We maintain steel storage tanks at several terminals, and our crews now strip the outside by hand lance from scaffolding.
We want a remotely driven crawler that climbs the tank wall and strips rust and paint with cold high-pressure water.

1. Quantity: 40 machines a year.
2. Blasting: it uses our pump's full 2,800 bar and 45 l/min, and cleans a lane at least 280 mm wide. Water and debris go to our suction unit, which pulls up to 0.2 bar.
3. Walls: flat plate and tanks from 10 m radius, 6 mm plate and thicker, up to 60 °C in the sun. It works in upright and level lanes, nose up or nose down, turns on the wall and crosses 3 mm weld seams.
4. Travel: at least 7 m/min, with 30 kg of hose and cable hanging from it.
5. Connections: pump hose M26 x 1.5; suction hose 2 inch cam-lock; our ground cabinet gives 48 V at up to 20 A, CAN and a pump interlock loop.
6. Size for our vans: at most 1,300 mm wide, 750 mm long and 500 mm high off the wall.
7. Mass: at most 120 kg without hoses.
8. Handling: two people set it on the steel and take it off under control. It must never snatch at the wall.
9. Falls: two safety lines are always attached. Either one alone must hold an arrest of 6,500 N, in upright and in level lanes.
10. Stopping: a stop on the machine halts travel and shuts off the pump. The machine stays where it is on the wall if power fails.
11. Environment: outdoors, in spray and grit; electrical units to IP65.
12. Overhaul: 2,000 blasting hours before the first overhaul, wear parts aside.

The designer's answer:

**What the wall and the water ask**

Water at 2,800 bar leaves at about 748 m/s, so 0.75 kg/s pushes the machine off the wall with 560 N. I budget 90 kg, but my piece-by-piece sum comes to about 103 kg. The load cases therefore use 103 kg plus 30 kg of hoses, or 1,310 N along the wall. The worst case for grip is 6 mm plate at 60 °C with the vacuum lost. The worst case for strength is thick, cold plate, where the holding force is greatest.

**Staying on when the vacuum fails**

Suction alone could hold the crawler. At 0.2 bar on a 416 mm seal it gives 2,700 N. Less the jets, that leaves 2,140 N, so the tyres would need a friction of 0.61 on wet paint, and they would have nothing once a seam broke the seal. Permanent magnets need no supply. Each side gets eight N48SH blocks of 90 x 30 x 30 mm in a Halbach row on a steel yoke. By estimate a unit pulls 4,050 N on hot 6 mm plate and up to 7,600 N on a thick tank shell.

The pull acts 42 mm behind the axle. Nose down, that gives 8,100 N x 0.042 m = 340 N m to keep the casters on, against an estimated 275 N m lifting them.

The units slope 2 degrees, as a shell does. On a 10 m tank the shell rises 9.8 mm between tyre line and inboard magnet edge. With both 2 mm shims out, the gap there is 16.3 mm; less 9.8 mm, and 3 mm of tyre squash, 3.5 mm remains. On flat plate the shims go back in to restore the pull.

**Two driven wheels and two casters**

Four driven wheels would grip better. A drive weighs 7.3 kg, a rim with its tyre about 2.7 kg, and an axle with its hub and bearings about 3.1 kg. Two more of each, in place of 5 kg of casters and brackets, bring 103 kg to about 124 kg, over the limit. Two 250 mm wheels steer by their speed difference, and two swivel casters trail behind. The casters hang on welded S355 brackets with 15 mm uprights, sized for 4,400 N while the jacks lift the tyres: 4,400 N x 119 mm / 1,680 mm³ = 312 MPa at the tab's root, under the steel's 355. A 400 kg caster (3,920 N) would then be overloaded by 12%, so they are a 500 kg type (4,900 N).

**Drives that stand up**

A motor in line with the axle is the simple layout. Motor and reducer take 195 mm and the axle's bearing housing 70 mm, but the bay is 170 mm wide. Kept inside the bays, they would widen the crawler by 95 mm a side to 1,364 mm, over the 1,300 allowed. So the motor and its 10:1 planetary reducer stand upright on a 30:1 worm gearbox. They reach 400 mm above the wall, which sets the 420 mm wings.

- Needed: 1,310 N x 0.125 m / 2 = 82 N m a side for weight alone. I estimate 105 N m with drag, and 190 N m while the casters mount a seam.
- Given: 1.27 N m x 300 = 381 N m before losses, about 235 N m after them. The gearbox bears 160 N m, or 250 N m at peak. I rate the drive at 140 N m and limit its peak to 220 N m.
- Speed: 3,000 rpm / 300 = 10 rpm, or 7.9 m/min.

The gearbox rides on the axle, and a torque arm with a rubber bush ties it to the frame, so the plates need not be in line. The axle is 420 stainless at 32 HRC in two 4207 bearings. A tyre load of 7,500 N, 52.5 mm outboard of the collar, bends the 35 mm seat to 94 MPa, or about 200 MPa in the ground fillet. The steel endures about 375 MPa.

**A rotor turned by its own jets**

A motor for the rotor would have to overcome about 3.1 N m at 2,000 rpm. That is 650 W, or 13.5 A, on top of the drives' 12 A, and the cabinet gives 20 A. Instead, twelve 0.38 mm nozzles lean 4 degrees: 560 N x sin 4° x 0.108 m mean radius gives 4.2 N m. An eddy-current brake, a ring magnet in a copper sleeve, takes up the surplus.

Pressure acts on the rotating seal's stem. At 6 mm diameter it pushes with 280 MPa x 28.3 mm² = 7.9 kN, for which I estimate 2,500 hours from two 7304 bearings in tandem. An 8 mm stem would push with 14.1 kN and cut that life to under a fifth. The carbide gap seal doesn't rub. It weeps, and drains lead the weep into the shroud's vacuum.

Swivel cap, shaft, hub and arms are 15-5PH stainless, aged to H1025 at 35 HRC; the 420 in the parts list stands for it. Shaft, hub and arms are overstrained once at 4,200 bar, which leaves the edges of the cross holes in hub and arms in compression.

**Following a curved wall**

On a 10 m tank the crown stands 15.1 mm above the tyre line. Four slotted brackets let the head rise 15 mm and drop 10 mm, so the nozzles keep their 20 mm stand-off, less the tyre squash. A skirt floats 15 mm each way on three sprung rods. Its HDPE wear ring rides over seams, and a brush inside it closes the gap that curvature leaves.

**A frame for forty a year**

A welded box would need machining after welding to bring the bearing seats true. I use 10 mm 6061 plates, routed or milled, joined with screws and placed by dowels. Two cross members tie the walls where the head is clamped. The middle is only 230 mm high, which keeps the water inlet within reach. The cover is 2 mm sheet, cut and bent. Most round parts are turned; only the tyres and the bellows need moulds.

**Lines, jacks and the stop**

The safety lines hook into swivel eyes screwed into the head's clamp bolts. An M12 eye rated 750 kg (7,360 N) in any direction takes the whole arrest at 0.88 of its working load. A sideways pull tips the clamp bolt with 6,500 N x 0.043 m = 280 N m. Tightened to 70 N m, its preload of about 27 kN resists with 27 kN x 0.023 m = 620 N m.

Two M16 jacks at the nose lift the magnets 33 mm, where I estimate 330 N of pull each. They are run down in turn, a few millimetres at a time.

One contact of the stop button opens the pump loop. The other drops three relays: two cut both motors and close their spring brakes, and the third opens the pump loop a second time.

**Cables, assembly and service**

The 14 mm tether ends in a sealed box on the rear wall. One link cable runs from there to each module's servo driver. The button's lead has a loop, so the cover lifts off before it is unplugged.

Each module is built complete with its wheel and then closed between the walls. The head, with its rotor already tightened, is lifted in from below and clamped. Magnets go on late, on a non-magnetic bench, and the cover after them. The end plates have drain holes for level lanes.

**Check against the brief**

- Quantity: met; every process suits 40 sets.
- Water and lane: the lane is met, at 316 mm across the outer jets' path against 280. The nozzles pass the full 45 l/min at a discharge coefficient of 0.74; if a flow test shows less, their bores must grow. The water path at 2,800 bar, stripping and recovery are to be tested.
- Walls: to be tested. Backing down nose up on hot 6 mm plate without vacuum, the tyres keep an estimated 4,280 N, so they need a friction of 0.31. Over a 3 mm seam on a 10 m tank only 0.5 mm is left under the magnets. The can's ramps are there for a touch, but the tyre squash has to be measured; if it exceeds 3 mm, the tyres must be harder or the yokes thinner. Below 15 m radius, upright lanes need no shims and level lanes one. Turning between them on the wall is therefore not shown: the pull without shims in a level lane has to be worked out, or the gap made adjustable.
- Travel: met, 7.9 m/min against 7, with 30 kg hanging.
- Connections: the fittings are met; the current is an estimated 12 A, and 18 A of the 20 A for the moment of a seam, to be measured. The tether loses 1 V per 10 m at 12 A, so the buyer must tell us its length.
- Size: met, 1,174 x 638 x 425 mm of 1,300 x 750 x 500.
- Mass: met at about 103 kg of 120, though 13 kg over my budget.
- Handling: not met yet. Control on the jacks is to be tested, and so are the casters, which then briefly bear 4,400 N each against a rated 500 kg (4,900 N). With the tyres lifted, 660 N of magnet pull can't keep 1,010 N of machine from sliding down an upright wall, and two people would carry about 52 kg each, which is too heavy. Whenever the tyres are off the steel, the machine must therefore hang nose up from a hoist, by a sling on its two front eyes, and the two only guide it. A two-leg sling rated 500 kg comes in each machine's box, with two 1 t shackles. Their 11 mm pins leave 19 mm of an eye's 30 mm opening; whether the safety lines' hooks fit beside them is to be checked. The hoist is what is missing: who provides it, and what it hangs from above each tank, has to be worked out with the buyer. The model has neither the hoist nor the sling and its shackles.
- Falls: the arrest is met by calculation, with the eye nearest its limit; a load test must confirm it. Changing from upright to level lanes means moving one line to another eye, so a third line must be clipped on first to keep two attached. Nose down, both lines belong on the rear eyes; that change, and any made out of reach on the wall, has yet to be worked out.
- Stopping: provided for; brakes and stop are to be tested on each machine.
- IP65: met by the ratings of the bought units; the junction box is to be tested. The body itself only keeps off grit and spray.
- Overhaul: to be tested; the rotor's thrust bearings set it, at an estimated 2,500 hours.

The price of the strong magnets is that shims must be changed to suit the tank's radius and, below 15 m, the lane's direction.

design.py (build123d, millimetres) builds the pieces and their assembly, and ends with product, the parts list, where each made piece names the folder of its shop programs. Its other words: bodies: what moves as one, the first standing still; joins: how the copies of a body hold; joints: a tree, each at 0 in the pose drawn; after: joints that move first; holds_by: the pair that keeps a setting, or hand, or load; stops: copies that meet at the end of a range; couples: gears, screws, belts and cables; rolls: how it runs on the floor; springs: their two ends; cables: drawn only; order: each copy with the way it comes from, and how far; show: about six seconds of the product at work; along: threaded on before the wire is fixed; slings: cloth or cord fast to two bodies; carries: the load of its use; yearly: how many are made in a year; spec: the ratings, loads, sizes and flows of such a product; turn: leaves its place by turning; drives: what moves each axis; tools: tool points with their payload; unit: two parts of one bought reducer or screw. Part 1 of 4:

FILE: design.py
"""Magnetic crawler that strips tank walls with a rotary water jet. The wall is z = 0, the nose points to +y."""

from itertools import groupby
from math import acos, atan2, cos, degrees, radians, sin, tan
from typing import NamedTuple

from build123d import *


SIDES = (-1, 1)  # left and right, or rear and front
UP, DOWN, LEFT, RIGHT, AHEAD, BACK = (0, 0, 1), (0, 0, -1), (-1, 0, 0), (1, 0, 0), (0, 1, 0), (0, -1, 0)
STANDING = (Align.CENTER, Align.CENTER, Align.MIN)
HANGING = (Align.CENTER, Align.CENTER, Align.MAX)
PITCH = {3: 0.5, 4: 0.7, 5: 0.8, 6: 1, 8: 1.25, 10: 1.5, 12: 1.75, 16: 2, 20: 2.5}  # ISO 261 coarse
CLEARANCE = {3: 3.2, 4: 4.5, 5: 5.5, 6: 6.6, 8: 9, 10: 11, 16: 17.5}  # ISO 273 medium, but fine for M3
THIN_M3 = 3.6  # ISO 273 coarse, in laser-cut sheet
FINE = 1.5  # pitch of glands and pressure fittings
LEAD_IN = 0.5
EDGE_BREAK, SHEET_BREAK = 0.3, 0.25  # on cut edges that a hand meets: milled in plate, brushed in sheet
SLIP = 0.04  # off the shaft, where a spigot slides into its bore
K6 = 0.01  # on the shaft, under a bearing
G6 = 0.01  # off the shaft, where a bearing passes on the way to its seat
END_PLAY = 0.3  # between a cover's spigot and an outer ring, so that the cover seats on its face
BETWEEN_SCREWS = 22.5  # half the step of a circle of eight
GRIND = 0.15  # a side, left on what is ground after hardening

# Body
PLATE = 10
BODY_X, BODY_Y = 500, 125
BAY_Y = BODY_Y - PLATE
WALL_Y = BODY_Y - PLATE / 2
WING_X, WING_Z = 210, 420
VALLEY_X, VALLEY_Z, VALLEY_R = 90, 230, 20
SLOPE = degrees(atan2(WING_Z - VALLEY_Z, WING_X - VALLEY_X))
SILL_Z = 54  # lower edge of the drive modules
ARCH_X, ARCH_Z, ARCH_R = (204, 304), 178, 12  # room for the skirt's rods
BRIDGE_X, BRIDGE_Z = 186, 130
END_X = BODY_X - PLATE / 2
INNER_X = 315
FLOOR_X, FLOOR_LENGTH = (INNER_X + END_X) / 2, END_X - INNER_X - PLATE
FLOOR_Z = SILL_Z + PLATE / 2
POST_SCREW_Z, DOWEL_Z = (85, 165, 245, 325, 385), (125, 285)
FLOOR_SCREW_X, FLOOR_SCREW_Y = (-55, 0, 55), (-80, -10, 60)
DOWEL_D, DOWEL_LENGTH = 5, 20
# An end plate's lower dowel places its module, and its upper one squares it, in an upright slot. The inner plate's stand in level slots, and only set its height.
DOWEL_SLOT = (6.5, 5.1)
POST_STOCK = 12  # end plates and inner plates are faced from it on both sides
BAY_DRAIN_D, BAY_DRAIN_Y, BAY_DRAIN_Z = 8, 106, (105, 355)  # in the end plates, which are the bays' floors in level lanes
EDGE_THREAD = 12
CROSS_X, CROSS_W, CROSS_Z, CROSS_SCREW_Z = 153, 25, (145, 190), 181
LIGHTENING_D, LIGHTENING_Y = 18, range(-63, 64, 21)  # upright holes in the cross members
POCKET_DEPTH, POCKET_R, ARCH_POCKET = 7, 10, ((215, 300), (245, 392))  # in the walls' inner faces, as spans of x and z
FRONT_POCKETS = [((330, 480), (110, 375)), ARCH_POCKET]
REAR_POCKETS = [((330, 480), (280, 392)), ((330, 385), (80, 265)), ARCH_POCKET]
WINDOW_SIZE, WINDOW_Z, WINDOW_D = (190, 110), 340, 104  # in the inner plates: beside the motor, and round the axle's tail
INNER_POCKET_DEPTH, INNER_POCKETS = 8, [((38, 95), (78, 195)), ((-95, -48), (190, 270)), ((-8, 70), (205, 270))]  # spans of y and z

# Cover and handles
COVER_T, COVER_GAP, OPENING_D, COVER_SCREW_Y = 2, 0.3, 130, 73
RIM_Z = WING_Z - COVER_T
RAIL_H = 15
WING_RAIL_X, WING_RAIL_SCREW_X = (214, BODY_X - PLATE), (222, 355, 480)
CENTRE_RAIL_X, CENTRE_RAIL_SCREW_X = (-82, 82), (-72, 0, 72)
WING_RAIL_Z, CENTRE_RAIL_Z = RIM_Z - RAIL_H / 2, VALLEY_Z - COVER_T - RAIL_H / 2
HANDLE_D, HANDLE_SPAN, HANDLE_REACH, HANDLE_R, HANDLE_Z, HANDLE_THREAD = 16, 175, 47, 20, 380, 17
PANEL_THREAD, PANEL_HOLE = 22, 22.5  # IEC 60947-5-1, for button and lamps
BUTTON_UP, BUTTON_Y, BUTTON_DEPTH = 23, 43, 38
BUTTON_PLUG_THREAD, BUTTON_PLUG_LENGTH = 7, 32  # M8 x 1, IEC 61076-2-104
LAMP_X, LAMP_Z, LAMP_DEPTH = 443, 250, 40
BREATHER_X, BREATHER_Z = 382, 390

# Wheels and axles; stations are distances from the robot's middle
AXLE_Y, TYRE_D, TYRE_W, TYRE_R, WHEEL_X = -28, 250, 75, 6, 512
AXLE_Z = TYRE_D / 2
RIM_D, RIM_BORE, RIM_WEB, RIM_WINDOW_D, RIM_WINDOW_PCD = 220, 204, 12, 44, 150
HUB_D, HUB_LENGTH, HUB_FLANGE_D, HUB_FLANGE_T, HUB_PCD, RIM_PLAY = 54, 55, 92, 8, 72, 0.1
AXLE_D, AXLE_BEARING_D, AXLE_BEARING_W = 35, 72, 23  # bearing 4207
COLLAR_D, AXLE_SEAL_D, SEAL_W = 45, 62, 7  # lip seal 45 x 62 x 7
TAIL_D, TAIL_X = 25, (325, 416)  # in the gearbox's hollow shaft
BEARING_X = (425, 474)  # inboard faces
COLLAR_X = BEARING_X[1] + AXLE_BEARING_W
AXLE_END_X = WHEEL_X + HUB_LENGTH - 1
SPACER_D, LOCK_NUT = 42, (44, 52, 8)  # DIN 981 KM7: face, outside, width
# On a tank a tyre bears 7500 N, 52 outboard of the collar: 94 MPa of rotating bending, and 200 in the ground fillet, where the steel endures 375
SHOULDER_R, AXLE_HRC = 1, 32
KEYS, HUB_KEYWAY = {TAIL_D: (8, 7, 4), AXLE_D: (10, 8, 5)}, 3.3  # DIN 6885, by shaft: width, height, depth in the shaft
GEAR_KEY, WHEEL_KEY = (TAIL_D, 370, 63), (AXLE_D, 540, 45)  # shaft, station and length
HOUSING_X, HOUSING_D, HOUSING_SPIGOT = 420, 86, 84
HOUSING_FLANGE_D, HOUSING_FLANGE_T, HOUSING_PCD, SEAL_COVER_T = 116, 12, 98, 8
AXLE_WASHER_D, AXLE_WASHER_T = 45, 5

# Drives, upright in the wings; the reducer's and motor's heights are above the axle, the driver's above the wall
# Each rocks 0.8 degrees on its bush and screws, which is 4 at the motor's top. The worm stands ahead of the axle, so both walls are 29 or more away.
WORM_RATIO, PLANET_RATIO = 30, 10
GEARBOX_W, GEARBOX_H, WORM_Y, GEARBOX_SPIGOT, GEARBOX_PCD, HOLLOW_SHAFT = 82, 116, 55, 70, 85, 92  # size 55 worm gearbox
GEARBOX_X = TAIL_X[1] - HOLLOW_SHAFT / 2  # it rides on the axle, and only its torque arm is tied to the frame
TORQUE_ARM_T, TORQUE_ARM_D, TORQUE_ARM_EYE, TORQUE_ARM_REACH, TORQUE_ARM_HOLE = 5, 110, 40, 140, 8.4  # ISO 273 fine
ANCHOR_D, ANCHOR_LENGTH = 22, 16  # the arm's rubber bush
REDUCER_Z, REDUCER_H, REDUCER_FLANGE, REDUCER_SCREWS, FLANGE_T = 80, 65, (82, 62), (70, 48), 8
MOTOR_Z = REDUCER_Z + REDUCER_H
MOTOR_W, MOTOR_H, MOTOR_SPIGOT, MOTOR_PCD, MOTOR_SHAFT = 60, 130, 50, 70, 14  # 60 mm servo flange
MOTOR_SOCKET_Z, SOCKET = (70, 92, 115), 14  # power, brake, encoder
DRIVER_Y, DRIVER_Z, DRIVER_SIZE, DRIVER_BASE, DRIVER_SCREWS = 20, 275, (90, 116, 34), 4, (60, 128)
DRIVER_SOCKET_Z = (-40, -10, 15, 40)  # supply and CAN, motor, brake, encoder

# Magnets
# Each unit is a Halbach row of N48SH, whose strongest reverse field, 1050 kA/m off the steel, stays under the grade's 1240 at 60 C.
# The least plate is 6 thick. On it, flat and at 60 C, a unit pulls 4050 N, 42 behind the axle; cold on 12 it pulls 5900 N, and 7600 N on a tank of 15 m radius.
# It slopes as such a shell does. The tyres give 1.5 on the flat and 3 on a tank, which leaves 3.5 or more under the can.
AIR_GAP, MAGNET_SLOPE, MAGNET_X, MAGNET_Y = 6, 2, 415, -63  # the gap is that of the outboard edge
POLE_SIZE = SIDE_MAGNET_SIZE = (90, 30, 30)  # magnetised along z, and along y
MAGNET_ROW, MAGNET_DEPTH = 2 * POLE_SIZE[0], 2 * (POLE_SIZE[1] + SIDE_MAGNET_SIZE[1])
SKID_W, CAN_T, CAN_NOTCH, CAN_END_H, CAN_SCREW_Y, CAN_SCREW_Z = 6, 1, 2, 37.4, 35, 34.3
YOKE_Z = CAN_T + POLE_SIZE[2]
YOKE_SIZE, YOKE_LUG_D = (MAGNET_ROW + 2 * CAN_T, MAGNET_DEPTH + 2 * (SKID_W + CAN_T), 15), 28
SHIM_T, SHIMS, SHIM_Y, SHIM_WINDOW = 2, 2, (-BODY_Y, 36), (120, 70)
YOKE_SCREWS = [(375, -100), (470, -92), (425, 24)]  # driven from inside the module
WALL_SENSOR_X, WALL_SENSOR_Y, WALL_SENSOR_Z, WALL_SENSOR_D, WALL_SENSOR_TOP = 460, 50, 14, 18, 26

# Jacks, on the front wall. Screwed down, they lift the magnets 33 and the tyres 40 off the steel, for the transport plate.
# At work their feet are locked 4 clear of the shell, and catch the nose if a snagged hose lifts the casters.
JACK_X, JACK_Z, JACK_OFF, JACK_BLOCK, JACK_SCREW_X = 455, 81, 20, (56, 36, 30), 19
JACK_D, JACK_LENGTH, JACK_NUT_H = 16, 160, 8
FOOT_D, FOOT_H, FOOT_CHAMFER, FOOT_Z, FOOT_THREAD = 34, 28, 6, 12, 14

# Casters
CASTER_X, CASTER_Y, CASTER_TRAIL, CASTER_WHEEL_D, CASTER_WHEEL_W = 442, -215, 44, 75, 34
FORK_W, FORK_T, FORK_Z, RACE_D, STEM_D, STEM_TOP = 48, 4, 82, 54, 20, 137
TAB_W, TAB_T, TAB_Z, UPRIGHT_TOP = 70, 12, 103, 195
UPRIGHT_T = 15  # thicker than the tab, as the whole moment passes between its lower screws
UPRIGHT_Z = TAB_Z - 12  # room for the weld under the tab
TAB_REACH = -CASTER_Y - BODY_Y - UPRIGHT_T
UPRIGHT_SCREW_X, UPRIGHT_SCREW_Z = 22, (135, 175)

# Head
HEAD_Z = 100
DECK_Z = HEAD_Z + PLATE
NOSE_R, HEAD_X, TAIL_Y, TAIL_R, NOSE_CORNER_R, EAR_R, EAR_BLEND = 290, 200, -276, 62, 25, 24, 20
WAIST_R = 215
ROD_R, ROD_ANGLES = 256, (90, 210, 330)
LANYARD_Y, LANYARD_D = 232, 14
BRACKET_W, BRACKET_T, BRACKET_FOOT, BRACKET_H, BRACKET_SCREW = 50, 5, 48, 82, (14, 35)
CLAMP_Z, CLAMP_AF, CLAMP_HEAD, CLAMP_WASHER = 162, 46, 14, (17, 50, 3)
CLAMP_D, CLAMP_LENGTH, CLAMP_THREAD, CLAMP_ROOT_R, CLAMP_HRC = 16, 42, 28, 0.6, 32
HEAD_TRAVEL = (-10, 15)
EYE_OUTSIDE, EYE_OPENING, EYE_W, EYE_Z, EYE_FOOT_D, EYE_FOOT_H = 50, 30, 13, 29, 30, 13  # the smallest swivel eye that is rated for a whole arrest in any direction
EYE_THREAD, EYE_LENGTH, EYE_JOURNAL_D, EYE_HEAD, EYE_PLAY = 12, 18, 16, (21, 7, 8), 0.1  # head: across, height, key
EYE_TURN = (70, 0, 10, 60)
SHROUD_D, SHROUD_T, SHROUD_Z, SHROUD_GAP = 384, 1.5, 22, 0.4
SHROUD_FLANGE_D, SHROUD_FLANGE_T, SHROUD_PCD = 424, 3, 404
SUCTION_Y, SUCTION_FLANGE, SUCTION_FLANGE_R, SUCTION_SCREWS = -172, (122, 82, 8), 12, (92, 50)
PORT_Y, PORT_D = -164, 50
BEND_D, BEND_T, BEND_R = 70, 2, 80  # DIN 11852 DN65
SUCTION_Z = DECK_Z + SUCTION_FLANGE[2] + BEND_R
SOCKET_LENGTH, G2, G2_PITCH, G2_LENGTH = 28, 59.6, 2.309, 20  # ISO 228 G2
BASE_WELD, SEAM_WELD = 5, (6, 1)  # the fillet round the bend's foot; width and height of the bead at its socket
VALVE_AT, FITTING_D = (100, 60), 20

# Skirt
FLOAT, SKIRT_TILT = 15, 3.2  # each way; the rods rise one by one in their short, loose bushes
# The brush seals at 416 to 424 and the bellows acts at 416, so the vacuum adds 110 N at most to the springs' 150. Air reaches the brush through the wear ring.
# A seam lifts the ring by its ramp with a push of 350 N at most, which bends a rod with 9 N m.
SKIRT_D, SKIRT_BORE, SKIRT_T = 580, 400, 6
SKIRT_SLOT_R, SKIRT_SLOT_W, SKIRT_SLOT_ARC, SKIRT_SLOT_OFF = 267, 26, 22, 42  # they lighten the ring, so many degrees to each side of a rod
WEAR_BORE, WEAR_D, WEAR_T, WEAR_GRIP, WEAR_RAMP, WEAR_RAMP_ANGLE = 444, 492, 15, 7, 8, 30
WEAR_PCD = (WEAR_BORE + WEAR_D) / 2
WEAR_VENT_D, WEAR_VENT_Z, WEAR_VENT_COUNT = 6, 10, 24
BRUSH_BACK, BRUSH_T, BRUSH_FLARE = 2, 4, 8
SKIRT_FOOT = WEAR_T + BRUSH_BACK
SKIRT_Z = SKIRT_FOOT + SKIRT_T
SKIRT_COLLAR_BORE, SKIRT_COLLAR_T, SKIRT_COLLAR_TOP = 448, 3, 66
SKIRT_COLLAR_D = SKIRT_COLLAR_BORE + 2 * SKIRT_COLLAR_T
BELLOWS_T, BELLOWS_FOLD_Z, BELLOWS_TOP, CUFF_Z, BAND_W = 2, 54, 88, 48, 12
CUFF_BAND_Z, BEAD_R = 57, 1  # a bead on each side keeps the band on the cuff
ROD_D, ROD_SHANK, ROD_THREAD, ROD_FOOT, ROD_STUD, ROD_RELIEF = 12, 16, 10, 8, 14, (7.7, 3)
BUSH_D, BUSH_BORE, BUSH_TAIL_D, BUSH_TAIL, BUSH_FLANGE_D, BUSH_FLANGE_T = 18, 13.5, 17, 2, 24, 3
SPRING_D, SPRING_WIRE, SPRING_COILS, SPRING_FREE = 22, 2, 12, 110  # 50 N each
SPRING_FITTED = HEAD_Z - BUSH_FLANGE_T - SKIRT_Z

# Swivel and spray bar; heights are above the wall
SWIVEL_D, SWIVEL_TOP, SWIVEL_PCD = 124, 180, 106
CAP_D, CAP_TOP, CAP_PCD, CAP_SINK, SPANNER_HOLE = 84, 236, 66, 7, (5, 8)
SWIVEL_SPIGOT, SWIVEL_FOOT, SWIVEL_SEAL_D = 60, 90, 35
SHAFT_D, SHAFT_BEARING_D, SHAFT_BEARING_W, THRUST_Z, GUIDE_Z = 20, 52, 15, (102, 117), 160  # two bearings 7304 in tandem, and a 6304
BRAKE_Z = THRUST_Z[1] + SHAFT_BEARING_W
CAP_FOOT = GUIDE_Z + SHAFT_BEARING_W + END_PLAY
CAP_SEAL_Z = CAP_FOOT + 1
SHAFT_TOP, SHAFT_FLATS, FLATS_CUTTER = 184, (17, 78, 87), 6  # flats: across, from, to
SLEEVE_BORE, DRUM_D, RING_MAGNET_D, RING_MAGNET_Z = 45, 36, 44, (137, 157)
WATER_D, HUB_WATER_D, WEEP_D = 7, 6, 2.5
SEAT_ANGLE, SEAT_D, NOSE_D, LENS_T = 60, 11, 7.6, 2  # the cone joints: mouth of the seat, tip of the cone, waist of a lens ring
JOURNAL_D, JOURNAL_BORE, JOURNAL_TOP = 6, 3, 210  # the seal's stem
CARTRIDGE_D, CARTRIDGE_Z, DRIFT_D = 20, (198, 216), 9  # the seal is pushed out through the hole under it
CHAMBER_D, CHAMBER_TOP = 24, 190  # it leaves a ledge of 8 under the seal, in which the inlet's 30 kN make 60 MPa of shear and 180 of bending
# The seal's weep leaves the chamber by two drains, through cap, housing and head plate, into the shroud's vacuum
DRAIN_Z, DRAIN_R, DRAIN_D, DRAIN_PLUG, DRAIN_WAY_D, DRAIN_NOTCH_W = 187, 34, 4, (5, 4), 6.6, 8
DRAIN_RING, DRAIN_RING_SEAT = (7, 1.5), (10.5, 1.2)  # O-ring ISO 3601, squeezed by a fifth
INLET_PORT, INLET_STEM_D, INLET_COLLAR_D, INLET_GLAND_Z, INLET_GLAND_AF, INLET_GLAND_H = 24, 14, 21.5, 221, 30, 9
INLET_W, INLET_Y, INLET_THREAD = 48, (-33, -13, 28), 26
INLET_Z = CAP_TOP + INLET_GLAND_H + 2 + INLET_W / 2
BAR_Z, BAR_HUB_SIZE, BAR_HUB_Z = 43, (46, 66, 48), 24
PORT_THREAD, PORT_DEPTH, STUD_THREAD = 17.5, 20, (3.25, 22)  # M20 x 1.5; the shaft enters 18, and its thread runs on for 4
SHAFT_FOOT = BAR_HUB_Z + BAR_HUB_SIZE[2] - PORT_DEPTH + LENS_T
ARM_W, ARM_H, ARM_TIP, ARM_FLANGE_W, ARM_FLANGE_T, ARM_BLEND, ARM_SCREWS = 24, 32, 184, 62, 16, 5.5, (18, 49)
HUB_FACE = BAR_HUB_SIZE[0] / 2
ARM_ROOT = HUB_FACE + LENS_T  # the flange stands off the hub: its screws load only the lens ring, and a leak shows in the gap
ARM_PIN_D, ARM_PIN_LENGTH = 5, 16
NOZZLE_R, ORIFICE_D, NOZZLE_LEAN = range(58, 159, 20), 0.38, 4
NOZZLE_D, NOZZLE_PITCH, NOZZLE_DEPTH, NOZZLE_BORE = 6, 0.75, 8, 2
NOZZLE_OFFSET = 2.4  # a cross hole that meets the bore off its centre raises the stress less
PLUG_D, PLUG_GRIP, PLUG_THREAD, PLUG_DEPTH, PLUG_SEAT_D = 12, 10, 12.5, 15, 9.5  # the ports of the arms' plugs and of the seal's stem
HALL_Z, HALL_REACH, SET_SCREW = 146, 20, 12
WATER_PATH_GRADE, WATER_PATH_HRC = "15-5PH H1025", 35
# The cross holes' edges are rounded by abrasive flow and then overstrained once. Each start takes them from -650 to 220 MPa, in place of 0 to 870.
CROSS_EDGE_R, AUTOFRETTAGE_BAR = 0.3, 4200  # the rounding isn't drawn

# Wiring
TETHER_X, TETHER_D, LINE_Z = -123, 14, 224
TETHER_PLUG_AT, TETHER_PLUG_TURN, TETHER_PLUG_D = (-199, -802), -15, 42
BOX_SIZE, BOX_X, BOX_Z, BOX_WALL, BOX_BACK, BOX_FLOOR, BOX_R = (108, 150, 50), -254, 197, 10, 12, 10, 8.5
BOX_Y = BOX_SIZE[1] / 2 - BAY_Y
BOX_SCREW_X, LID_T, LID_SCREWS = 38, 2, (101.5, 70)
LEDGE_W, LEDGE_DEPTH, GASKET_T = 3.5, 2, 3  # the lid seats on the rim, and squeezes the foam on the ledge by a third
BOX_TETHER_Y, BOX_SIGNAL_Y, BOX_LINK_X = -22, (18, 48), (4, 32)  # glands, from the box's middle
BOX_LINK_DEPTH = BOX_WALL + 2  # the link glands' threads run out through the cavity's round corner
BOARD_SIZE, BOARD_R, BOARD_SCREWS, BOARD_SPACER = (84, 122, 1.6), 4, (74, 112), 5
BOARD_Y = (BOX_BACK - BOX_WALL) / 2
TERMINAL_X, TERMINAL_PITCH, TERMINAL_MOUTH, SIGNAL_HEADER, CORE_D = 10, 9.52, (8, 6), (23, -38.5), 4.2  # the tether's ends on the board; the terminal faces the gland
LINK_Y, LINK_D, CLIP_X, CLIP_Z, CLIP_DROP = 92, 10, 60, 203, 12
LINK_BEND, MOTOR_BEND, CABLE_LOOP = 33, 25, 42  # radii in the drive bays, and how far the motor's cables swing out behind it
GLANDS = {12: (15, 22, 4), 16: (19, 25, LINK_D), 20: (24, 30, TETHER_D)}  # thread: across flats, height, cable


class Bore(NamedTuple):
    """A drilled hole. depth: of the full diameter. end: "point", "flat" or "through". sink: the mouth of a countersink or cone seat of that angle."""

    at: tuple
    along: tuple
    d: float
    depth: float
    end: str = "through"
    sink: float = 0
    tap: float = 0
    pitch: float = 0
    tap_depth: float = 0
    reamed: bool = False
    angle: float = 90


def clear(size, at, along, depth=PLATE, sunk=False):
    return Bore(at, along, CLEARANCE[size], depth, sink=round(2.24 * size, 2) if sunk else 0)  # ISO 10642 heads


def tapped(size, at, along, depth=PLATE, pitch=0):
    pitch = pitch or PITCH[size]
    return Bore(at, along, round(size - pitch + 0.01, 1), depth, tap=size, pitch=pitch, tap_depth=depth)


def blind(size, at, along, thread, depth=0, pitch=0, end="point"):
    hole = tapped(size, at, along, thread, pitch)
    return hole._replace(depth=depth or round(thread + 3 * hole.pitch), end=end)


def drill(holes):
    """Cuts the holes into the part that is being built; threads are plain, at the major diameter."""
    for _, alike in groupby(sorted(holes, key=lambda h: h[2:]), key=lambda h: h[2:]):
        alike = list(alike)
        h = alike[0]
        with Locations(*[facing(each.at, each.along) for each in alike]):
            Cylinder(h.d / 2, h.depth, align=STANDING, mode=Mode.SUBTRACT)
            if h.tap:
                Cylinder(h.tap / 2, h.tap_depth, align=STANDING, mode=Mode.SUBTRACT)
            if h.sink:
                Cone(h.sink / 2, 0, h.sink / 2 / tan(radians(h.angle / 2)), align=STANDING, mode=Mode.SUBTRACT)
            if h.end == "point":
                with Locations((0, 0, h.depth)):
                    Cone(h.d / 2, 0, h.d / 2 / tan(radians(59)), align=STANDING, mode=Mode.SUBTRACT)


def facing(point, way, turn=0):
    """A place whose z axis points that way."""
    return Location(Plane(origin=point, x_dir=UP if abs(way[0]) == 1 else AHEAD if way[0] else RIGHT, z_dir=way)) * Rot(0, 0, turn)


def ring_of(pcd, count, start=0):
    return [(pcd / 2 * cos(a), pcd / 2 * sin(a)) for k in range(count) for a in [radians(start + 360 * k / count)]]


def corners_of(width, length):
    return [(i * width / 2, j * length / 2) for i in SIDES for j in SIDES]


def section(corners):
    """Half section of a turned piece about z, from corners (diameter, z), (diameter, z, chamfer) or (diameter, z, radius, fillet)."""
    with BuildSketch(Plane.XZ) as half:
        Polygon(*[(c[0] / 2, c[1]) for c in corners], align=None)
        for d, z, size, *rounded in [c for c in corners if len(c) > 2]:
            (fillet if rounded else chamfer)(half.vertices().sort_by_distance((d / 2, z, 0))[0], size)
    return half.sketch


def tube(bore, outside, length, edge=LEAD_IN):
    return [(d, z, edge) if edge else (d, z) for d, z in ((bore, 0), (outside, 0), (outside, length), (bore, length))]


def turned(corners, holes=()):
    with BuildPart() as piece:
        revolve(section(corners), Axis.Z)
        drill(holes)
    return piece.part


def folded(plane, points, thickness):
    """Edge view of a sheet whose middle runs through the points, bent at an inside radius of one thickness."""
    with BuildSketch(plane) as view:
        with BuildLine():
            FilletPolyline(*points, radius=1.5 * thickness)
        trace(line_width=thickness)
    return view.sketch


def brushed_strip(view, thickness, width):
    """A folded sheet of that width, with the edges of its cut faces broken."""
    with BuildPart() as strip:
        extrude(view, amount=width / 2, both=True)
        cut_faces = strip.faces().filter_by(lambda face: any(abs(edge.length - thickness) < 0.001 for edge in face.edges()))
        chamfer(set(cut_faces.edges()), SHEET_BREAK)
    return strip.part


def flat_ring(outside, bore, thickness, holes=()):
    with BuildPart() as ring:
        with BuildSketch():
            Circle(outside / 2)
            Circle(bore / 2, mode=Mode.SUBTRACT)
        extrude(amount=thickness)
        drill(holes)
    return ring.part


def nearest(vertices, points):
    return [vertices.sort_by_distance((x, y, 0))[0] for x, y in points]


def mirrored(points):
    return [(side * x, y) for side in SIDES for x, y in points]


def way_of(place, sign=1):
    return (place * Pos(0, 0, sign)).position - place.position


# ---------------------------------------------------------------- bolt circles

GEARBOX_SCREWS = ring_of(GEARBOX_PCD, 4, 45)
MOTOR_SCREWS = ring_of(MOTOR_PCD, 4, 45)
SEAL_COVER_SCREWS = ring_of(HOUSING_PCD, 6)
HOUSING_SCREWS = ring_of(HOUSING_PCD, 2, 90)
HUB_SCREWS = ring_of(HUB_PCD, 6)
SHROUD_SCREWS = ring_of(SHROUD_PCD, 8, BETWEEN_SCREWS)
WEAR_SCREWS = ring_of(WEAR_PCD, 8, BETWEEN_SCREWS)
SWIVEL_SCREWS = ring_of(SWIVEL_PCD, 4, 45)
CAP_SCREWS = ring_of(CAP_PCD, 6)
DRAINS = [(0, end * DRAIN_R) for end in SIDES]


# ---------------------------------------------------------------- body

WALL_SCREWS = mirrored([(x, z) for x in (INNER_X, END_X) for z in POST_SCREW_Z] + [(FLOOR_X + x, FLOOR_Z) for x in FLOOR_SCREW_X])
RAIL_SCREWS = mirrored([(x, WING_RAIL_Z) for x in WING_RAIL_SCREW_X]) + [(x, CENTRE_RAIL_Z) for x in CENTRE_RAIL_SCREW_X]
INNER_DOWELS, END_DOWELS = (mirrored([(x, z) for z in DOWEL_Z]) for x in (INNER_X, END_X))
DOWELS = INNER_DOWELS + END_DOWELS
PLACING_DOWELS, SQUARING_DOWELS = (mirrored([(END_X, z)]) for z in DOWEL_Z)
CASTER_SCREWS = [(side * CASTER_X + x, z) for side in SIDES for x in (-UPRIGHT_SCREW_X, UPRIGHT_SCREW_X) for z in UPRIGHT_SCREW_Z]
BOX_SCREWS = [(BOX_X + side * BOX_SCREW_X, LINE_Z) for side in SIDES]
JACK_BLOCK_SCREWS = [(side * JACK_X + k * JACK_SCREW_X, JACK_Z) for side in SIDES for k in SIDES]


def wall_holes(end):
    """Holes of the rear (-1) or front (1) wall."""
    face, way = end * PLATE / 2, (0, -end, 0)
    holes = [clear(5, (x, face, z), way) for x, z in WALL_SCREWS + RAIL_SCREWS]
    holes += [Bore((x, face, z), way, DOWEL_D, PLATE, sink=DOWEL_D + 2 * EDGE_BREAK, reamed=True) for x, z in PLACING_DOWELS]
    holes += [clear(5, (side * CROSS_X, face, CROSS_SCREW_Z), way, sunk=True) for side in SIDES]
    holes += [clear(CLAMP_D, (side * CROSS_X, face, CLAMP_Z), way) for side in SIDES]
    if end > 0:
        holes += [tapped(12, (side * BREATHER_X, face, BREATHER_Z), way, pitch=FINE) for side in SIDES]
        holes += [clear(8, (x, face, z), way) for x, z in JACK_BLOCK_SCREWS]
        return holes + [blind(4, (side * CLIP_X, -face, CLIP_Z - CLIP_DROP), AHEAD, 6.2, depth=7.6) for side in SIDES]
    holes += [clear(8, (x, face, z), way) for x, z in CASTER_SCREWS] + [clear(5, (x, face, z), way) for x, z in BOX_SCREWS]
    holes += [Bore((side * LAMP_X, face, LAMP_Z), way, PANEL_HOLE, PLATE) for side in SIDES]
    return holes + [tapped(20, (TETHER_X, face, LINE_Z), way, pitch=FINE)]


def wall_outline():
    half = [(BRIDGE_X, BRIDGE_Z), (ARCH_X[0], ARCH_Z), (ARCH_X[1], ARCH_Z), (ARCH_X[1], SILL_Z), (BODY_X, SILL_Z), (BODY_X, WING_Z), (WING_X, WING_Z), (VALLEY_X, VALLEY_Z)]
    with BuildSketch(Plane.XZ) as outline:
        Polygon(*half, *[(-x, z) for x, z in reversed(half)], align=None)
        fillet(nearest(outline.vertices(), mirrored(half[:3])), ARCH_R)
        fillet(nearest(outline.vertices(), mirrored(half[-1:])), VALLEY_R)
    return outline.sketch


def wall_pockets(spans):
    with BuildSketch(Plane.XZ) as pockets:
        for x, z in spans:
            with Locations(*mirrored([(sum(x) / 2, sum(z) / 2)])):
                RectangleRounded(x[1] - x[0], z[1] - z[0], POCKET_R)
    return pockets.sketch


def dowel_slots():
    with BuildSketch(Plane.XZ) as slots:
        with Locations(*INNER_DOWELS):
            SlotOverall(*DOWEL_SLOT)
        with Locations(*SQUARING_DOWELS):
            SlotOverall(*DOWEL_SLOT, rotation=90)
    return slots.sketch


def wall(end, pockets):
    with BuildPart() as plate:
        extrude(wall_outline(), amount=PLATE / 2, both=True)
        extrude(Pos(0, -end * PLATE / 2, 0) * wall_pockets(pockets), amount=POCKET_DEPTH, dir=(0, end, 0), mode=Mode.SUBTRACT)
        extrude(dowel_slots(), amount=PLATE / 2, both=True, mode=Mode.SUBTRACT)
        drill(wall_holes(end))
    return plate.part


def make_front_wall():
    return wall(1, FRONT_POCKETS)


def make_rear_wall():
    return wall(-1, REAR_POCKETS)


POST_HOLES = [  # what the end plates and inner plates share
    *[blind(5, (0, end * BAY_Y, z), (0, -end, 0), EDGE_THREAD) for end in SIDES for z in POST_SCREW_Z],
    *[Bore((0, end * BAY_Y, z), (0, -end, 0), DOWEL_D, DOWEL_LENGTH - PLATE + 2, "point", reamed=True) for end in SIDES for z in DOWEL_Z],
    *[clear(5, (PLATE / 2, y, FLOOR_Z), LEFT) for y in FLOOR_SCREW_Y],
]
END_PLATE_HOLES = POST_HOLES + [
    *[blind(5, (0, end * COVER_SCREW_Y, RIM_Z), DOWN, EDGE_THREAD) for end in SIDES],
    *[clear(8, (PLATE / 2, end * HANDLE_SPAN / 2, HANDLE_Z), LEFT) for end in SIDES],
    *[clear(6, (PLATE / 2, AXLE_Y + y, AXLE_Z + z), LEFT) for z, y in SEAL_COVER_SCREWS],
    *[clear(6, (side * PLATE / 2, AXLE_Y + y, AXLE_Z + z), (-side, 0, 0), sunk=True) for side in SIDES for z, y in HOUSING_SCREWS],  # sunk on both faces, for either hand
    *[tapped(4, (PLATE / 2, DRIVER_Y + y, DRIVER_Z + z), LEFT) for y, z in corners_of(*DRIVER_SCREWS)],
    *[Bore((PLATE / 2, end * BAY_DRAIN_Y, z), LEFT, BAY_DRAIN_D, PLATE) for end in SIDES for z in BAY_DRAIN_Z],
]
INNER_PLATE_HOLES = POST_HOLES + [
    tapped(8, (PLATE / 2, AXLE_Y, AXLE_Z + TORQUE_ARM_REACH), LEFT),
    tapped(16, (PLATE / 2, LINK_Y, LINE_Z), LEFT, pitch=FINE),
]


def post_outline(notched=False):
    """An end plate, or with notches for the wing rails an inner plate."""
    with BuildSketch(Plane.YZ) as outline:
        with Locations((0, SILL_Z)):
            Rectangle(2 * BAY_Y, RIM_Z - SILL_Z, align=(Align.CENTER, Align.MIN))
        if notched:
            with Locations(*mirrored([(BAY_Y, RIM_Z)])):
                RectangleRounded(2 * PLATE + 1, 2 * RAIL_H + 8, 3.5, mode=Mode.SUBTRACT)
    return outline.sketch


def make_end_plate():
    with BuildPart() as plate:
        extrude(post_outline(), amount=PLATE / 2, both=True)
        with Locations(facing((0, AXLE_Y, AXLE_Z), RIGHT)):
            Hole(HOUSING_SPIGOT / 2)
        drill(END_PLATE_HOLES)
    return plate.part


def inner_windows():
    with BuildSketch(Plane.YZ) as windows:
        with Locations((AXLE_Y, AXLE_Z)):
            Circle(WINDOW_D / 2)
        with Locations((0, WINDOW_Z)):
            RectangleRounded(*WINDOW_SIZE, 2 * POCKET_R)
    return windows.sketch


def inner_pockets():
    with BuildSketch(Plane.YZ.offset(PLATE / 2)) as pockets:
        for y, z in INNER_POCKETS:
            with Locations((sum(y) / 2, sum(z) / 2)):
                RectangleRounded(y[1] - y[0], z[1] - z[0], POCKET_R)
    return pockets.sketch


def make_inner_plate():
    with BuildPart() as plate:
        extrude(post_outline(notched=True), amount=PLATE / 2, both=True)
        extrude(inner_windows(), amount=PLATE / 2, both=True, mode=Mode.SUBTRACT)
        extrude(inner_pockets(), amount=-INNER_POCKET_DEPTH, mode=Mode.SUBTRACT)
        drill(INNER_PLATE_HOLES)
    return plate.part


FLOOR_HOLES = [  # as on the right; the left floor is turned over
    *[blind(5, (x, end * BAY_Y, 0), (0, -end, 0), EDGE_THREAD) for end in SIDES for x in FLOOR_SCREW_X],
    *[blind(5, (side * FLOOR_LENGTH / 2, y, 0), (-side, 0, 0), EDGE_THREAD) for side in SIDES for y in FLOOR_SCREW_Y],
    *[clear(8, (x - FLOOR_X, y, PLATE / 2), DOWN) for x, y in YOKE_SCREWS],
    tapped(WALL_SENSOR_D, (WALL_SENSOR_X - FLOOR_X, WALL_SENSOR_Y, PLATE / 2), DOWN, pitch=1),
]


def make_floor_plate():
    with BuildPart() as plate:
        Box(FLOOR_LENGTH, 2 * BAY_Y, PLATE)
        drill(FLOOR_HOLES)
    return plate.part


CROSS_HOLES = [
    *[blind(CLAMP_D, (0, end * BAY_Y, CLAMP_Z), (0, -end, 0), CLAMP_THREAD) for end in SIDES],
    *[blind(5, (0, end * BAY_Y, CROSS_SCREW_Z), (0, -end, 0), EDGE_THREAD) for end in SIDES],
    *[Bore((0, y, CROSS_Z[1]), DOWN, LIGHTENING_D, CROSS_Z[1] - CROSS_Z[0]) for y in LIGHTENING_Y],
]


def make_cross_member():
    with BuildPart() as bar:
        with Locations((0, 0, CROSS_Z[0])):
            Box(CROSS_W, 2 * BAY_Y, CROSS_Z[1] - CROSS_Z[0], align=STANDING)
        drill(CROSS_HOLES)
    return bar.part


def rail_holes(stations):
    return [tapped(5, (x, PLATE / 2, 0), BACK) for x in stations]


def rail(span, stations):
    with BuildPart() as bar:
        with Locations((sum(span) / 2, 0, 0)):
            Box(span[1] - span[0], PLATE, RAIL_H)
        drill(rail_holes(stations))
    return bar.part


def make_wing_rail():
    return rail(WING_RAIL_X, WING_RAIL_SCREW_X)


def make_centre_rail():
    return rail(CENTRE_RAIL_X, CENTRE_RAIL_SCREW_X)


COVER_SCREWS = corners_of(2 * END_X, 2 * COVER_SCREW_Y)
SLOPE_NORMAL = (sin(radians(SLOPE)), 0, cos(radians(SLOPE)))
BUTTON_PLACE = facing((-VALLEY_X - BUTTON_UP * cos(radians(SLOPE)), BUTTON_Y, VALLEY_Z + BUTTON_UP * sin(radians(SLOPE))), SLOPE_NORMAL)


def make_cover():
    shift = COVER_T / 2 * tan(radians(SLOPE / 2))
    half = [(VALLEY_X + shift, VALLEY_Z - COVER_T / 2), (WING_X + shift, WING_Z - COVER_T / 2), (BODY_X, WING_Z - COVER_T / 2)]
    with BuildPart() as cover:
        add(brushed_strip(folded(Plane.XZ, [(-x, z) for x, z in reversed(half)] + half, COVER_T), COVER_T, 2 * (BAY_Y - COVER_GAP)))
        drill([Bore((0, 0, VALLEY_Z), DOWN, OPENING_D, COVER_T)] + [clear(5, (x, y, WING_Z), DOWN, COVER_T) for x, y in COVER_SCREWS])
        chamfer(cover.edges().filter_by(GeomType.CIRCLE).group_by(SortBy.RADIUS)[-1], SHEET_BREAK)
        with Locations(BUTTON_PLACE):
            Hole(PANEL_HOLE / 2, 2 * COVER_T)
    return cover.part


HANDLE_HOLES = [blind(8, (0, end * HANDLE_SPAN / 2, 0), RIGHT, HANDLE_THREAD) for end in SIDES]


def make_handle():
    y = HANDLE_SPAN / 2
    with BuildPart() as handle:
        with BuildLine():
            FilletPolyline((0, -y), (HANDLE_REACH, -y), (HANDLE_REACH, y), (0, y), radius=HANDLE_R)
        with BuildSketch(Plane((0, -y, 0), z_dir=RIGHT)):
            Circle(HANDLE_D / 2)
        sweep()
        drill(HANDLE_HOLES)
    return handle.part


UPRIGHT_HOLES = [clear(8, (x, z - UPRIGHT_Z, UPRIGHT_T), DOWN, UPRIGHT_T) for x in (-UPRIGHT_SCREW_X, UPRIGHT_SCREW_X) for z in UPRIGHT_SCREW_Z]
TAB_HOLES = [tapped(STEM_D, (0, 0, TAB_T), DOWN, TAB_T)]

def upright_outline():
    with BuildSketch() as outline:
        Rectangle(TAB_W, UPRIGHT_TOP - UPRIGHT_Z, align=(Align.CENTER, Align.MIN))
        fillet(outline.vertices().group_by(Axis.Y)[-1], 4)
    return outline.sketch


def make_caster_upright():
    with BuildPart() as upright:
        extrude(upright_outline(), amount=UPRIGHT_T)
        drill(UPRIGHT_HOLES)
    return upright.part


def tab_outline():
    with BuildSketch() as outline:
        Rectangle(TAB_W, TAB_REACH, align=(Align.CENTER, Align.MIN))
        Circle(TAB_W / 2)
    return outline.sketch


def make_caster_tab():
    with BuildPart() as tab:
        extrude(tab_outline(), amount=TAB_T)
        drill(TAB_HOLES)
    return tab.part


JACK_BLOCK_HOLES = [tapped(JACK_D, (0, JACK_OFF, JACK_BLOCK[2] / 2), DOWN, JACK_BLOCK[2]), *[blind(8, (side * JACK_SCREW_X, 0, 0), AHEAD, 18) for side in SIDES]]
FOOT_SECTION = [(0, 0), (FOOT_D, 0, FOOT_CHAMFER), (FOOT_D, FOOT_H, 1), (0, FOOT_H)]
FOOT_HOLE = blind(JACK_D, (0, 0, FOOT_H), DOWN, FOOT_THREAD + 3, depth=FOOT_THREAD + 6, end="flat")


def make_jack_block():
    with BuildPart() as block:
        Box(*JACK_BLOCK, align=(Align.CENTER, Align.MIN, Align.CENTER))
        drill(JACK_BLOCK_HOLES)
    return block.part


def make_jack_foot():
    return turned(FOOT_SECTION, [FOOT_HOLE])


# ---------------------------------------------------------------- axles and wheels: z runs outboard, x up

def shifted(corners, origin):
    """A section given in the robot's stations, measured from the piece's own origin."""
    return [(c[0], c[1] - origin, *c[2:]) for c in corners]


FLANGE_X = BODY_X - PLATE
HOUSING_SECTION = shifted([
    (AXLE_SEAL_D, HOUSING_X, LEAD_IN), (HOUSING_D, HOUSING_X, 1), (HOUSING_D, FLANGE_X - HOUSING_FLANGE_T), (HOUSING_FLANGE_D, FLANGE_X - HOUSING_FLANGE_T, LEAD_IN),
    (HOUSING_FLANGE_D, FLANGE_X, LEAD_IN), (HOUSING_SPIGOT - SLIP, FLANGE_X), (HOUSING_SPIGOT - SLIP, BODY_X - 0.5, 1),
    (AXLE_BEARING_D, BODY_X - 0.5, 1), (AXLE_BEARING_D, BEARING_X[0]), (AXLE_SEAL_D, BEARING_X[0])], FLANGE_X)
HOUSING_HOLES = [tapped(6, (x, y, 0), DOWN, HOUSING_FLANGE_T) for x, y in SEAL_COVER_SCREWS + HOUSING_SCREWS]
SEAL_COVER_FOOT = COLLAR_X + END_PLAY - BODY_X
SEAL_COVER_SECTION = [
    (AXLE_SEAL_D - 3, SEAL_COVER_FOOT), (AXLE_BEARING_D - SLIP, SEAL_COVER_FOOT, LEAD_IN), (AXLE_BEARING_D - SLIP, 0), (HOUSING_FLANGE_D, 0, LEAD_IN),
    (HOUSING_FLANGE_D, SEAL_COVER_T, LEAD_IN), (AXLE_SEAL_D, SEAL_COVER_T, LEAD_IN), (AXLE_SEAL_D, SEAL_COVER_T - SEAL_W), (AXLE_SEAL_D - 3, SEAL_COVER_T - SEAL_W)]
SEAL_COVER_HOLES = [clear(6, (x, y, SEAL_COVER_T), DOWN, SEAL_COVER_T, sunk=True) for x, y in SEAL_COVER_SCREWS]
AXLE_THREAD_X = (TAIL_X[1], BEARING_X[0] + 1)  # M35 x 1.5 for the lock nut
AXLE_SECTION = shifted([
    (0, TAIL_X[0]), (TAIL_D - SLIP, TAIL_X[0], 1), (TAIL_D - SLIP, TAIL_X[1], SHOULDER_R, fillet), (AXLE_D + K6, TAIL_X[1], 1), (AXLE_D + K6, COLLAR_X, SHOULDER_R, fillet),
    (COLLAR_D, COLLAR_X, LEAD_IN), (COLLAR_D, WHEEL_X, 1), (AXLE_D - SLIP, WHEEL_X, SHOULDER_R, fillet), (AXLE_D - SLIP, AXLE_END_X, 1), (0, AXLE_END_X)], WHEEL_X)
AXLE_HOLES = [blind(10, (0, 0, AXLE_END_X - WHEEL_X), DOWN, 22), blind(10, (0, 0, TAIL_X[0] - WHEEL_X), UP, 22)]
AXLE_HOLES = [hole._replace(sink=12, angle=60) for hole in AXLE_HOLES]  # they are the centres too
SPACER_LENGTH = BEARING_X[1] - BEARING_X[0] - AXLE_BEARING_W
INNER_SPACER_SECTION = tube(AXLE_D + 0.2, SPACER_D, SPACER_LENGTH)
OUTER_SPACER_SECTION = tube(AXLE_SEAL_D, AXLE_BEARING_D - 0.2, SPACER_LENGTH)
HUB_SECTION = [
    (AXLE_D, 0, SHOULDER_R + 0.2), (HUB_D - RIM_PLAY, 0, 1), (HUB_D - RIM_PLAY, RIM_WEB), (HUB_FLANGE_D, RIM_WEB, LEAD_IN), (HUB_FLANGE_D, RIM_WEB + HUB_FLANGE_T, LEAD_IN),
    (HUB_D, RIM_WEB + HUB_FLANGE_T), (HUB_D, HUB_LENGTH, 1), (AXLE_D, HUB_LENGTH, LEAD_IN)]
HUB_HOLES = [clear(8, (x, y, RIM_WEB + HUB_FLANGE_T), DOWN, HUB_FLANGE_T) for x, y in HUB_SCREWS]
RIM_SECTION = [(HUB_D, 0, LEAD_IN), (RIM_D, 0), (RIM_D, TYRE_W), (RIM_BORE, TYRE_W, 1), (RIM_BORE, RIM_WEB), (HUB_D, RIM_WEB, 1)]
RIM_HOLES = [tapped(8, (x, y, 0), UP, RIM_WEB) for x, y in HUB_SCREWS]
RIM_WINDOWS = [Bore((x, y, 0), UP, RIM_WINDOW_D, RIM_WEB) for x, y in ring_of(RIM_WINDOW_PCD, 6, 30)]
AXLE_WASHER_SECTION = [(CLEARANCE[10], 0), (AXLE_WASHER_D, 0), (AXLE_WASHER_D, AXLE_WASHER_T, 1), (CLEARANCE[10], AXLE_WASHER_T)]


def make_bearing_housing():
    return turned(HOUSING_SECTION, HOUSING_HOLES)


def make_seal_cover():
    return turned(SEAL_COVER_SECTION, SEAL_COVER_HOLES)


def make_axle():
    with BuildPart() as axle:
        revolve(section(AXLE_SECTION), Axis.Z)
        for d, station, length in (GEAR_KEY, WHEEL_KEY):
            width, _, depth = KEYS[d]
            with BuildSketch(Plane.YZ.offset(d / 2 - depth)):
                with Locations((0, station - WHEEL_X)):
                    SlotOverall(length, width, rotation=90)
            extrude(amount=depth, mode=Mode.SUBTRACT)
        drill(AXLE_HOLES)
    return axle.part


def make_inner_spacer():
    return turned(INNER_SPACER_SECTION)


def make_outer_spacer():
    return turned(OUTER_SPACER_SECTION)


def make_wheel_hub():
    with BuildPart() as hub:
        revolve(section(HUB_SECTION), Axis.Z)
        Box(AXLE_D / 2 + HUB_KEYWAY, KEYS[AXLE_D][0], HUB_LENGTH, align=(Align.MIN, Align.CENTER, Align.MIN), mode=Mode.SUBTRACT)
        drill(HUB_HOLES)
    return hub.part


def make_wheel_rim():
    return turned(RIM_SECTION, RIM_HOLES + RIM_WINDOWS)


def make_tyre():
    with BuildPart() as tyre:
        revolve(section(tube(RIM_D, TYRE_D, TYRE_W, 0)), Axis.Z)
        fillet(tyre.edges().filter_by(GeomType.CIRCLE).group_by(SortBy.RADIUS)[-1], TYRE_R)
    return tyre.part


def make_axle_washer():
    return turned(AXLE_WASHER_SECTION)


TORQUE_ARM_HOLES = [
    *[Bore((x, y, TORQUE_ARM_T), DOWN, TORQUE_ARM_HOLE, TORQUE_ARM_T) for x, y in GEARBOX_SCREWS],
    Bore((TORQUE_ARM_REACH, 0, TORQUE_ARM_T), DOWN, ANCHOR_D, TORQUE_ARM_T, reamed=True),
]


def torque_arm_outline():
    tangent = acos((TORQUE_ARM_D - TORQUE_ARM_EYE) / 2 / TORQUE_ARM_REACH)
    flank = [(x + d / 2 * cos(tangent), d / 2 * sin(tangent)) for x, d in ((TORQUE_ARM_REACH, TORQUE_ARM_EYE), (0, TORQUE_ARM_D))]
    with BuildSketch() as outline:
        Circle(TORQUE_ARM_D / 2)
        with Locations((TORQUE_ARM_REACH, 0)):
            Circle(TORQUE_ARM_EYE / 2)
        Polygon(*flank, *[(x, -y) for x, y in reversed(flank)], align=None)
        Circle((GEARBOX_SPIGOT + 0.3) / 2, mode=Mode.SUBTRACT)
    return outline.sketch


def make_torque_arm():
    with BuildPart() as arm:
        extrude(torque_arm_outline(), amount=TORQUE_ARM_T)
        drill(TORQUE_ARM_HOLES)
    return arm.part


# ---------------------------------------------------------------- magnet units

ROW_STEP = POLE_SIZE[1] + SIDE_MAGNET_SIZE[1]  # from the rear: north down, sideways, south down, sideways
POLES = [(x, y - SIDE_MAGNET_SIZE[1] / 2) for x, y in corners_of(POLE_SIZE[0], ROW_STEP)]
SIDE_MAGNETS = [(x, y + POLE_SIZE[1] / 2) for x, y in corners_of(POLE_SIZE[0], ROW_STEP)]
SKID_SECTION = [(0, 0), (SKID_W, SKID_W), (SKID_W, POLE_SIZE[2]), (0, POLE_SIZE[2])]
CAN_FLOOR, CAN_SIDE, CAN_SIDE_H = MAGNET_DEPTH / 2 + LEAD_IN, MAGNET_DEPTH / 2 + SKID_W, YOKE_Z - 0.3  # half widths inside, below and above the ramp


def on_magnet(side, height=0):
    """The middle of a unit, that high above its can's underside."""
    return Pos(side * MAGNET_X, MAGNET_Y, AIR_GAP + MAGNET_ROW / 2 * tan(radians(MAGNET_SLOPE))) * Rot(0, side * MAGNET_SLOPE, 0) * Pos(0, 0, height)


def yoke_seats(side):
    """Where the screws enter the yoke's back, which lies level under the shims."""
    return [on_magnet(side, YOKE_Z).inverse() * Pos(side * x, y, SILL_Z - SHIMS * SHIM_T) for x, y in YOKE_SCREWS]


def yoke_holes(side):
    return [
        *[tapped(8, tuple(seat.position), tuple(way_of(seat, -1)), YOKE_SIZE[2]) for seat in yoke_seats(side)],
        *[blind(3, (k * YOKE_SIZE[0] / 2, end * CAN_SCREW_Y, CAN_SCREW_Z - YOKE_Z), (-k, 0, 0), 8) for k in SIDES for end in SIDES],
    ]


def yoke_outline(side):
    x, y = side * (YOKE_SCREWS[-1][0] - MAGNET_X), YOKE_SCREWS[-1][1] - MAGNET_Y
    with BuildSketch() as outline:
        Rectangle(*YOKE_SIZE[:2])
        with Locations((x, y / 2)):
            SlotCenterToCenter(y, YOKE_LUG_D, rotation=90)
    return outline.sketch


def make_magnet_yoke():
    """A wedge, thick at its outboard end."""
    with BuildPart() as yoke:
        extrude(yoke_outline(1), amount=YOKE_SIZE[2])
        split(bisect_by=Plane(yoke_seats(1)[0]), keep=Keep.BOTTOM)
        drill(yoke_holes(1))
    return yoke.part


def make_left_magnet_yoke():
    with BuildPart() as yoke:
        mirror(make_magnet_yoke(), about=Plane.YZ)
    return yoke.part


def make_magnet_skid():
    """Backs the can's ramp, so that a weld never strikes a magnet's edge."""
    with BuildPart() as skid:
        with BuildSketch(Plane.YZ):
            Polygon(*SKID_SECTION, align=None)
        extrude(amount=MAGNET_ROW / 2, both=True)
    return skid.part


def make_magnet_can():
    """A tray with a ramp in front and behind; its ends are screwed to the yoke. The epoxy that pots the blocks in it isn't drawn"""
    middle, shift = CAN_T / 2, CAN_T / 2 * tan(radians(45 / 2))
    ramp = [(CAN_FLOOR + shift, middle), (CAN_SIDE + middle, CAN_T + CAN_SIDE - CAN_FLOOR - shift), (CAN_SIDE + middle, CAN_SIDE_H)]
    end = [(YOKE_SIZE[0] / 2 + middle, middle), (YOKE_SIZE[0] / 2 + middle, CAN_END_H)]
    with BuildPart() as can:
        for plane, half, width in ((Plane.XZ, end, MAGNET_DEPTH), (Plane.YZ, ramp, MAGNET_ROW)):
            add(brushed_strip(folded(plane, [(-a, z) for a, z in reversed(half)] + half, CAN_T), CAN_T, width - 2 * CAN_NOTCH))
        drill([Bore((side * YOKE_SIZE[0] / 2, k * CAN_SCREW_Y, CAN_SCREW_Z), (side, 0, 0), THIN_M3, CAN_T) for side in SIDES for k in SIDES])
    return can.part


def make_magnet_shim():
    """Sets the gap: two for flat steel and tanks from 40 m radius, one from 15 m and for level lanes from 3 m, none from 10 m.
    For each that is taken out, the yoke's screws get one more washer."""
    with BuildPart() as shim:
        with BuildSketch():
            with Locations((0, sum(SHIM_Y) / 2)):
                RectangleRounded(FLOOR_LENGTH, SHIM_Y[1] - SHIM_Y[0], 3)
                RectangleRounded(*SHIM_WINDOW, POCKET_R, mode=Mode.SUBTRACT)
        extrude(amount=SHIM_T / 2, both=True)
        drill([clear(8, (x - FLOOR_X, y, SHIM_T / 2), DOWN, SHIM_T) for x, y in YOKE_SCREWS])
    return shim.part


# ---------------------------------------------------------------- head

RODS = [(ROD_R * cos(radians(a)), ROD_R * sin(radians(a))) for a in ROD_ANGLES]
BRACKET_SCREWS = [(side * CROSS_X + k * BRACKET_SCREW[0], end * (BODY_Y + BRACKET_SCREW[1])) for end in SIDES for side in SIDES for k in SIDES]
HEAD_PLATE_HOLES = [
    *[tapped(8, (x, y, PLATE), DOWN) for x, y in SWIVEL_SCREWS],
    *[tapped(6, (x, y, PLATE), DOWN) for x, y in SHROUD_SCREWS + BRACKET_SCREWS],
    *[tapped(6, (x, SUCTION_Y + y, PLATE), DOWN) for x, y in corners_of(*SUCTION_SCREWS)],
    *[Bore((x, y, PLATE), DOWN, BUSH_D, PLATE, reamed=True) for x, y in RODS],
    Bore((0, LANYARD_Y, PLATE), DOWN, LANYARD_D, PLATE),
    tapped(FITTING_D, (*VALVE_AT, PLATE), DOWN, pitch=FINE),
]


def head_outline():
    ear = RODS[2]
    tangent = radians(ROD_ANGLES[2]) + acos((WAIST_R - EAR_R) / ROD_R)  # where one straight edge touches both ear and waist
    web = [(ear[0] + EAR_R * cos(tangent), ear[1] + EAR_R * sin(tangent)), (WAIST_R * cos(tangent), WAIST_R * sin(tangent))]
    with BuildSketch() as outline:
        with Locations((0, TAIL_Y / 2)):
            RectangleRounded(2 * HEAD_X, -TAIL_Y, TAIL_R)
        Circle(NOSE_R)
        Rectangle(2 * HEAD_X, 3 * NOSE_R, mode=Mode.INTERSECT)
        Circle(WAIST_R)
        with Locations(*RODS[1:]):
            Circle(EAR_R)
        Polygon(ear, *web, *[(-x, y) for x, y in reversed(web)], RODS[1], align=None)
        fillet(nearest(outline.vertices(), mirrored([(HEAD_X, HEAD_X)])), NOSE_CORNER_R)
        fillet(nearest(outline.vertices(), mirrored([(HEAD_X, ear[1] - EAR_R / 2), (HEAD_X, WAIST_R / 3), (HEAD_X / 2, TAIL_Y)])), EAR_BLEND)
    return outline.sketch


def drain_notches():
    """They lead the swivel's drains past its spigot"""
    with BuildSketch() as notches:
        with Locations(*[(0, end * (DRAIN_R - DRAIN_NOTCH_W / 2)) for end in SIDES]):
            SlotCenterToCenter(DRAIN_NOTCH_W, DRAIN_NOTCH_W, rotation=90)
    return notches.sketch


def make_head_plate():
    with BuildPart() as plate:
        extrude(head_outline(), amount=PLATE)
        Hole(SWIVEL_SPIGOT / 2)
        extrude(drain_notches(), amount=PLATE, mode=Mode.SUBTRACT)
        with Locations((0, PORT_Y)):
            Hole(PORT_D / 2)
        drill(HEAD_PLATE_HOLES)
    return plate.part


SLOT_Z, SLOT_LENGTH, SLOT_W = CLAMP_Z - DECK_Z - sum(HEAD_TRAVEL) / 2, HEAD_TRAVEL[1] - HEAD_TRAVEL[0] + CLAMP_D, CLEARANCE[CLAMP_D]


def make_head_bracket():
    """Its back lies on the wall at y = 0, its foot on the head plate."""
    with BuildPart() as bracket:
        extrude(folded(Plane.YZ, [(BRACKET_FOOT, BRACKET_T / 2), (BRACKET_T / 2, BRACKET_T / 2), (BRACKET_T / 2, BRACKET_H)], BRACKET_T), amount=BRACKET_W / 2, both=True)
        with BuildSketch(Plane.XZ):
            with Locations((0, SLOT_Z)):
                SlotOverall(SLOT_LENGTH, SLOT_W, rotation=90)
        extrude(amount=-BRACKET_T, mode=Mode.SUBTRACT)
        drill([clear(6, (side * BRACKET_SCREW[0], BRACKET_SCREW[1], 0), UP, BRACKET_T) for side in SIDES])
    return bracket.part


CLAMP_CORNERS = round(CLAMP_AF / cos(radians(30)) + 0.5)
CLAMP_SECTION = [
    (0, -CLAMP_LENGTH), (CLAMP_D, -CLAMP_LENGTH, 1.5), (CLAMP_D, 0, CLAMP_ROOT_R, fillet), (CLAMP_AF - 1, 0), (CLAMP_CORNERS, 1.5),
    (CLAMP_CORNERS, CLAMP_HEAD - 1.5), (CLAMP_AF - 1, CLAMP_HEAD), (0, CLAMP_HEAD)]
CLAMP_HOLES = [blind(EYE_THREAD, (0, 0, CLAMP_HEAD), DOWN, EYE_LENGTH + 3)._replace(sink=EYE_THREAD + 2 * LEAD_IN)]  # for an M12 swivel lifting eye, EN 1677-1


def make_clamp_bolt():
    with BuildPart() as bolt:
        revolve(section(CLAMP_SECTION), Axis.Z)
        with BuildSketch():
            RegularPolygon(CLAMP_AF / 2, 6, major_radius=False)
        extrude(amount=CLAMP_LENGTH, both=True, mode=Mode.INTERSECT)
        drill(CLAMP_HOLES)
    return bolt.part


def make_shroud():
    return turned(tube(SHROUD_D - 2 * SHROUD_T, SHROUD_D, HEAD_Z - SHROUD_Z, SHEET_BREAK))


def make_shroud_flange():
    holes = [clear(6, (x, y, 0), UP, SHROUD_FLANGE_T) for x, y in SHROUD_SCREWS]
    return flat_ring(SHROUD_FLANGE_D, SHROUD_D + SHROUD_GAP, SHROUD_FLANGE_T, holes)


SUCTION_HOLES = [clear(6, (x, y, SUCTION_FLANGE[2]), DOWN, SUCTION_FLANGE[2], sunk=True) for x, y in corners_of(*SUCTION_SCREWS)]
BEND_BORE = BEND_D - 2 * BEND_T
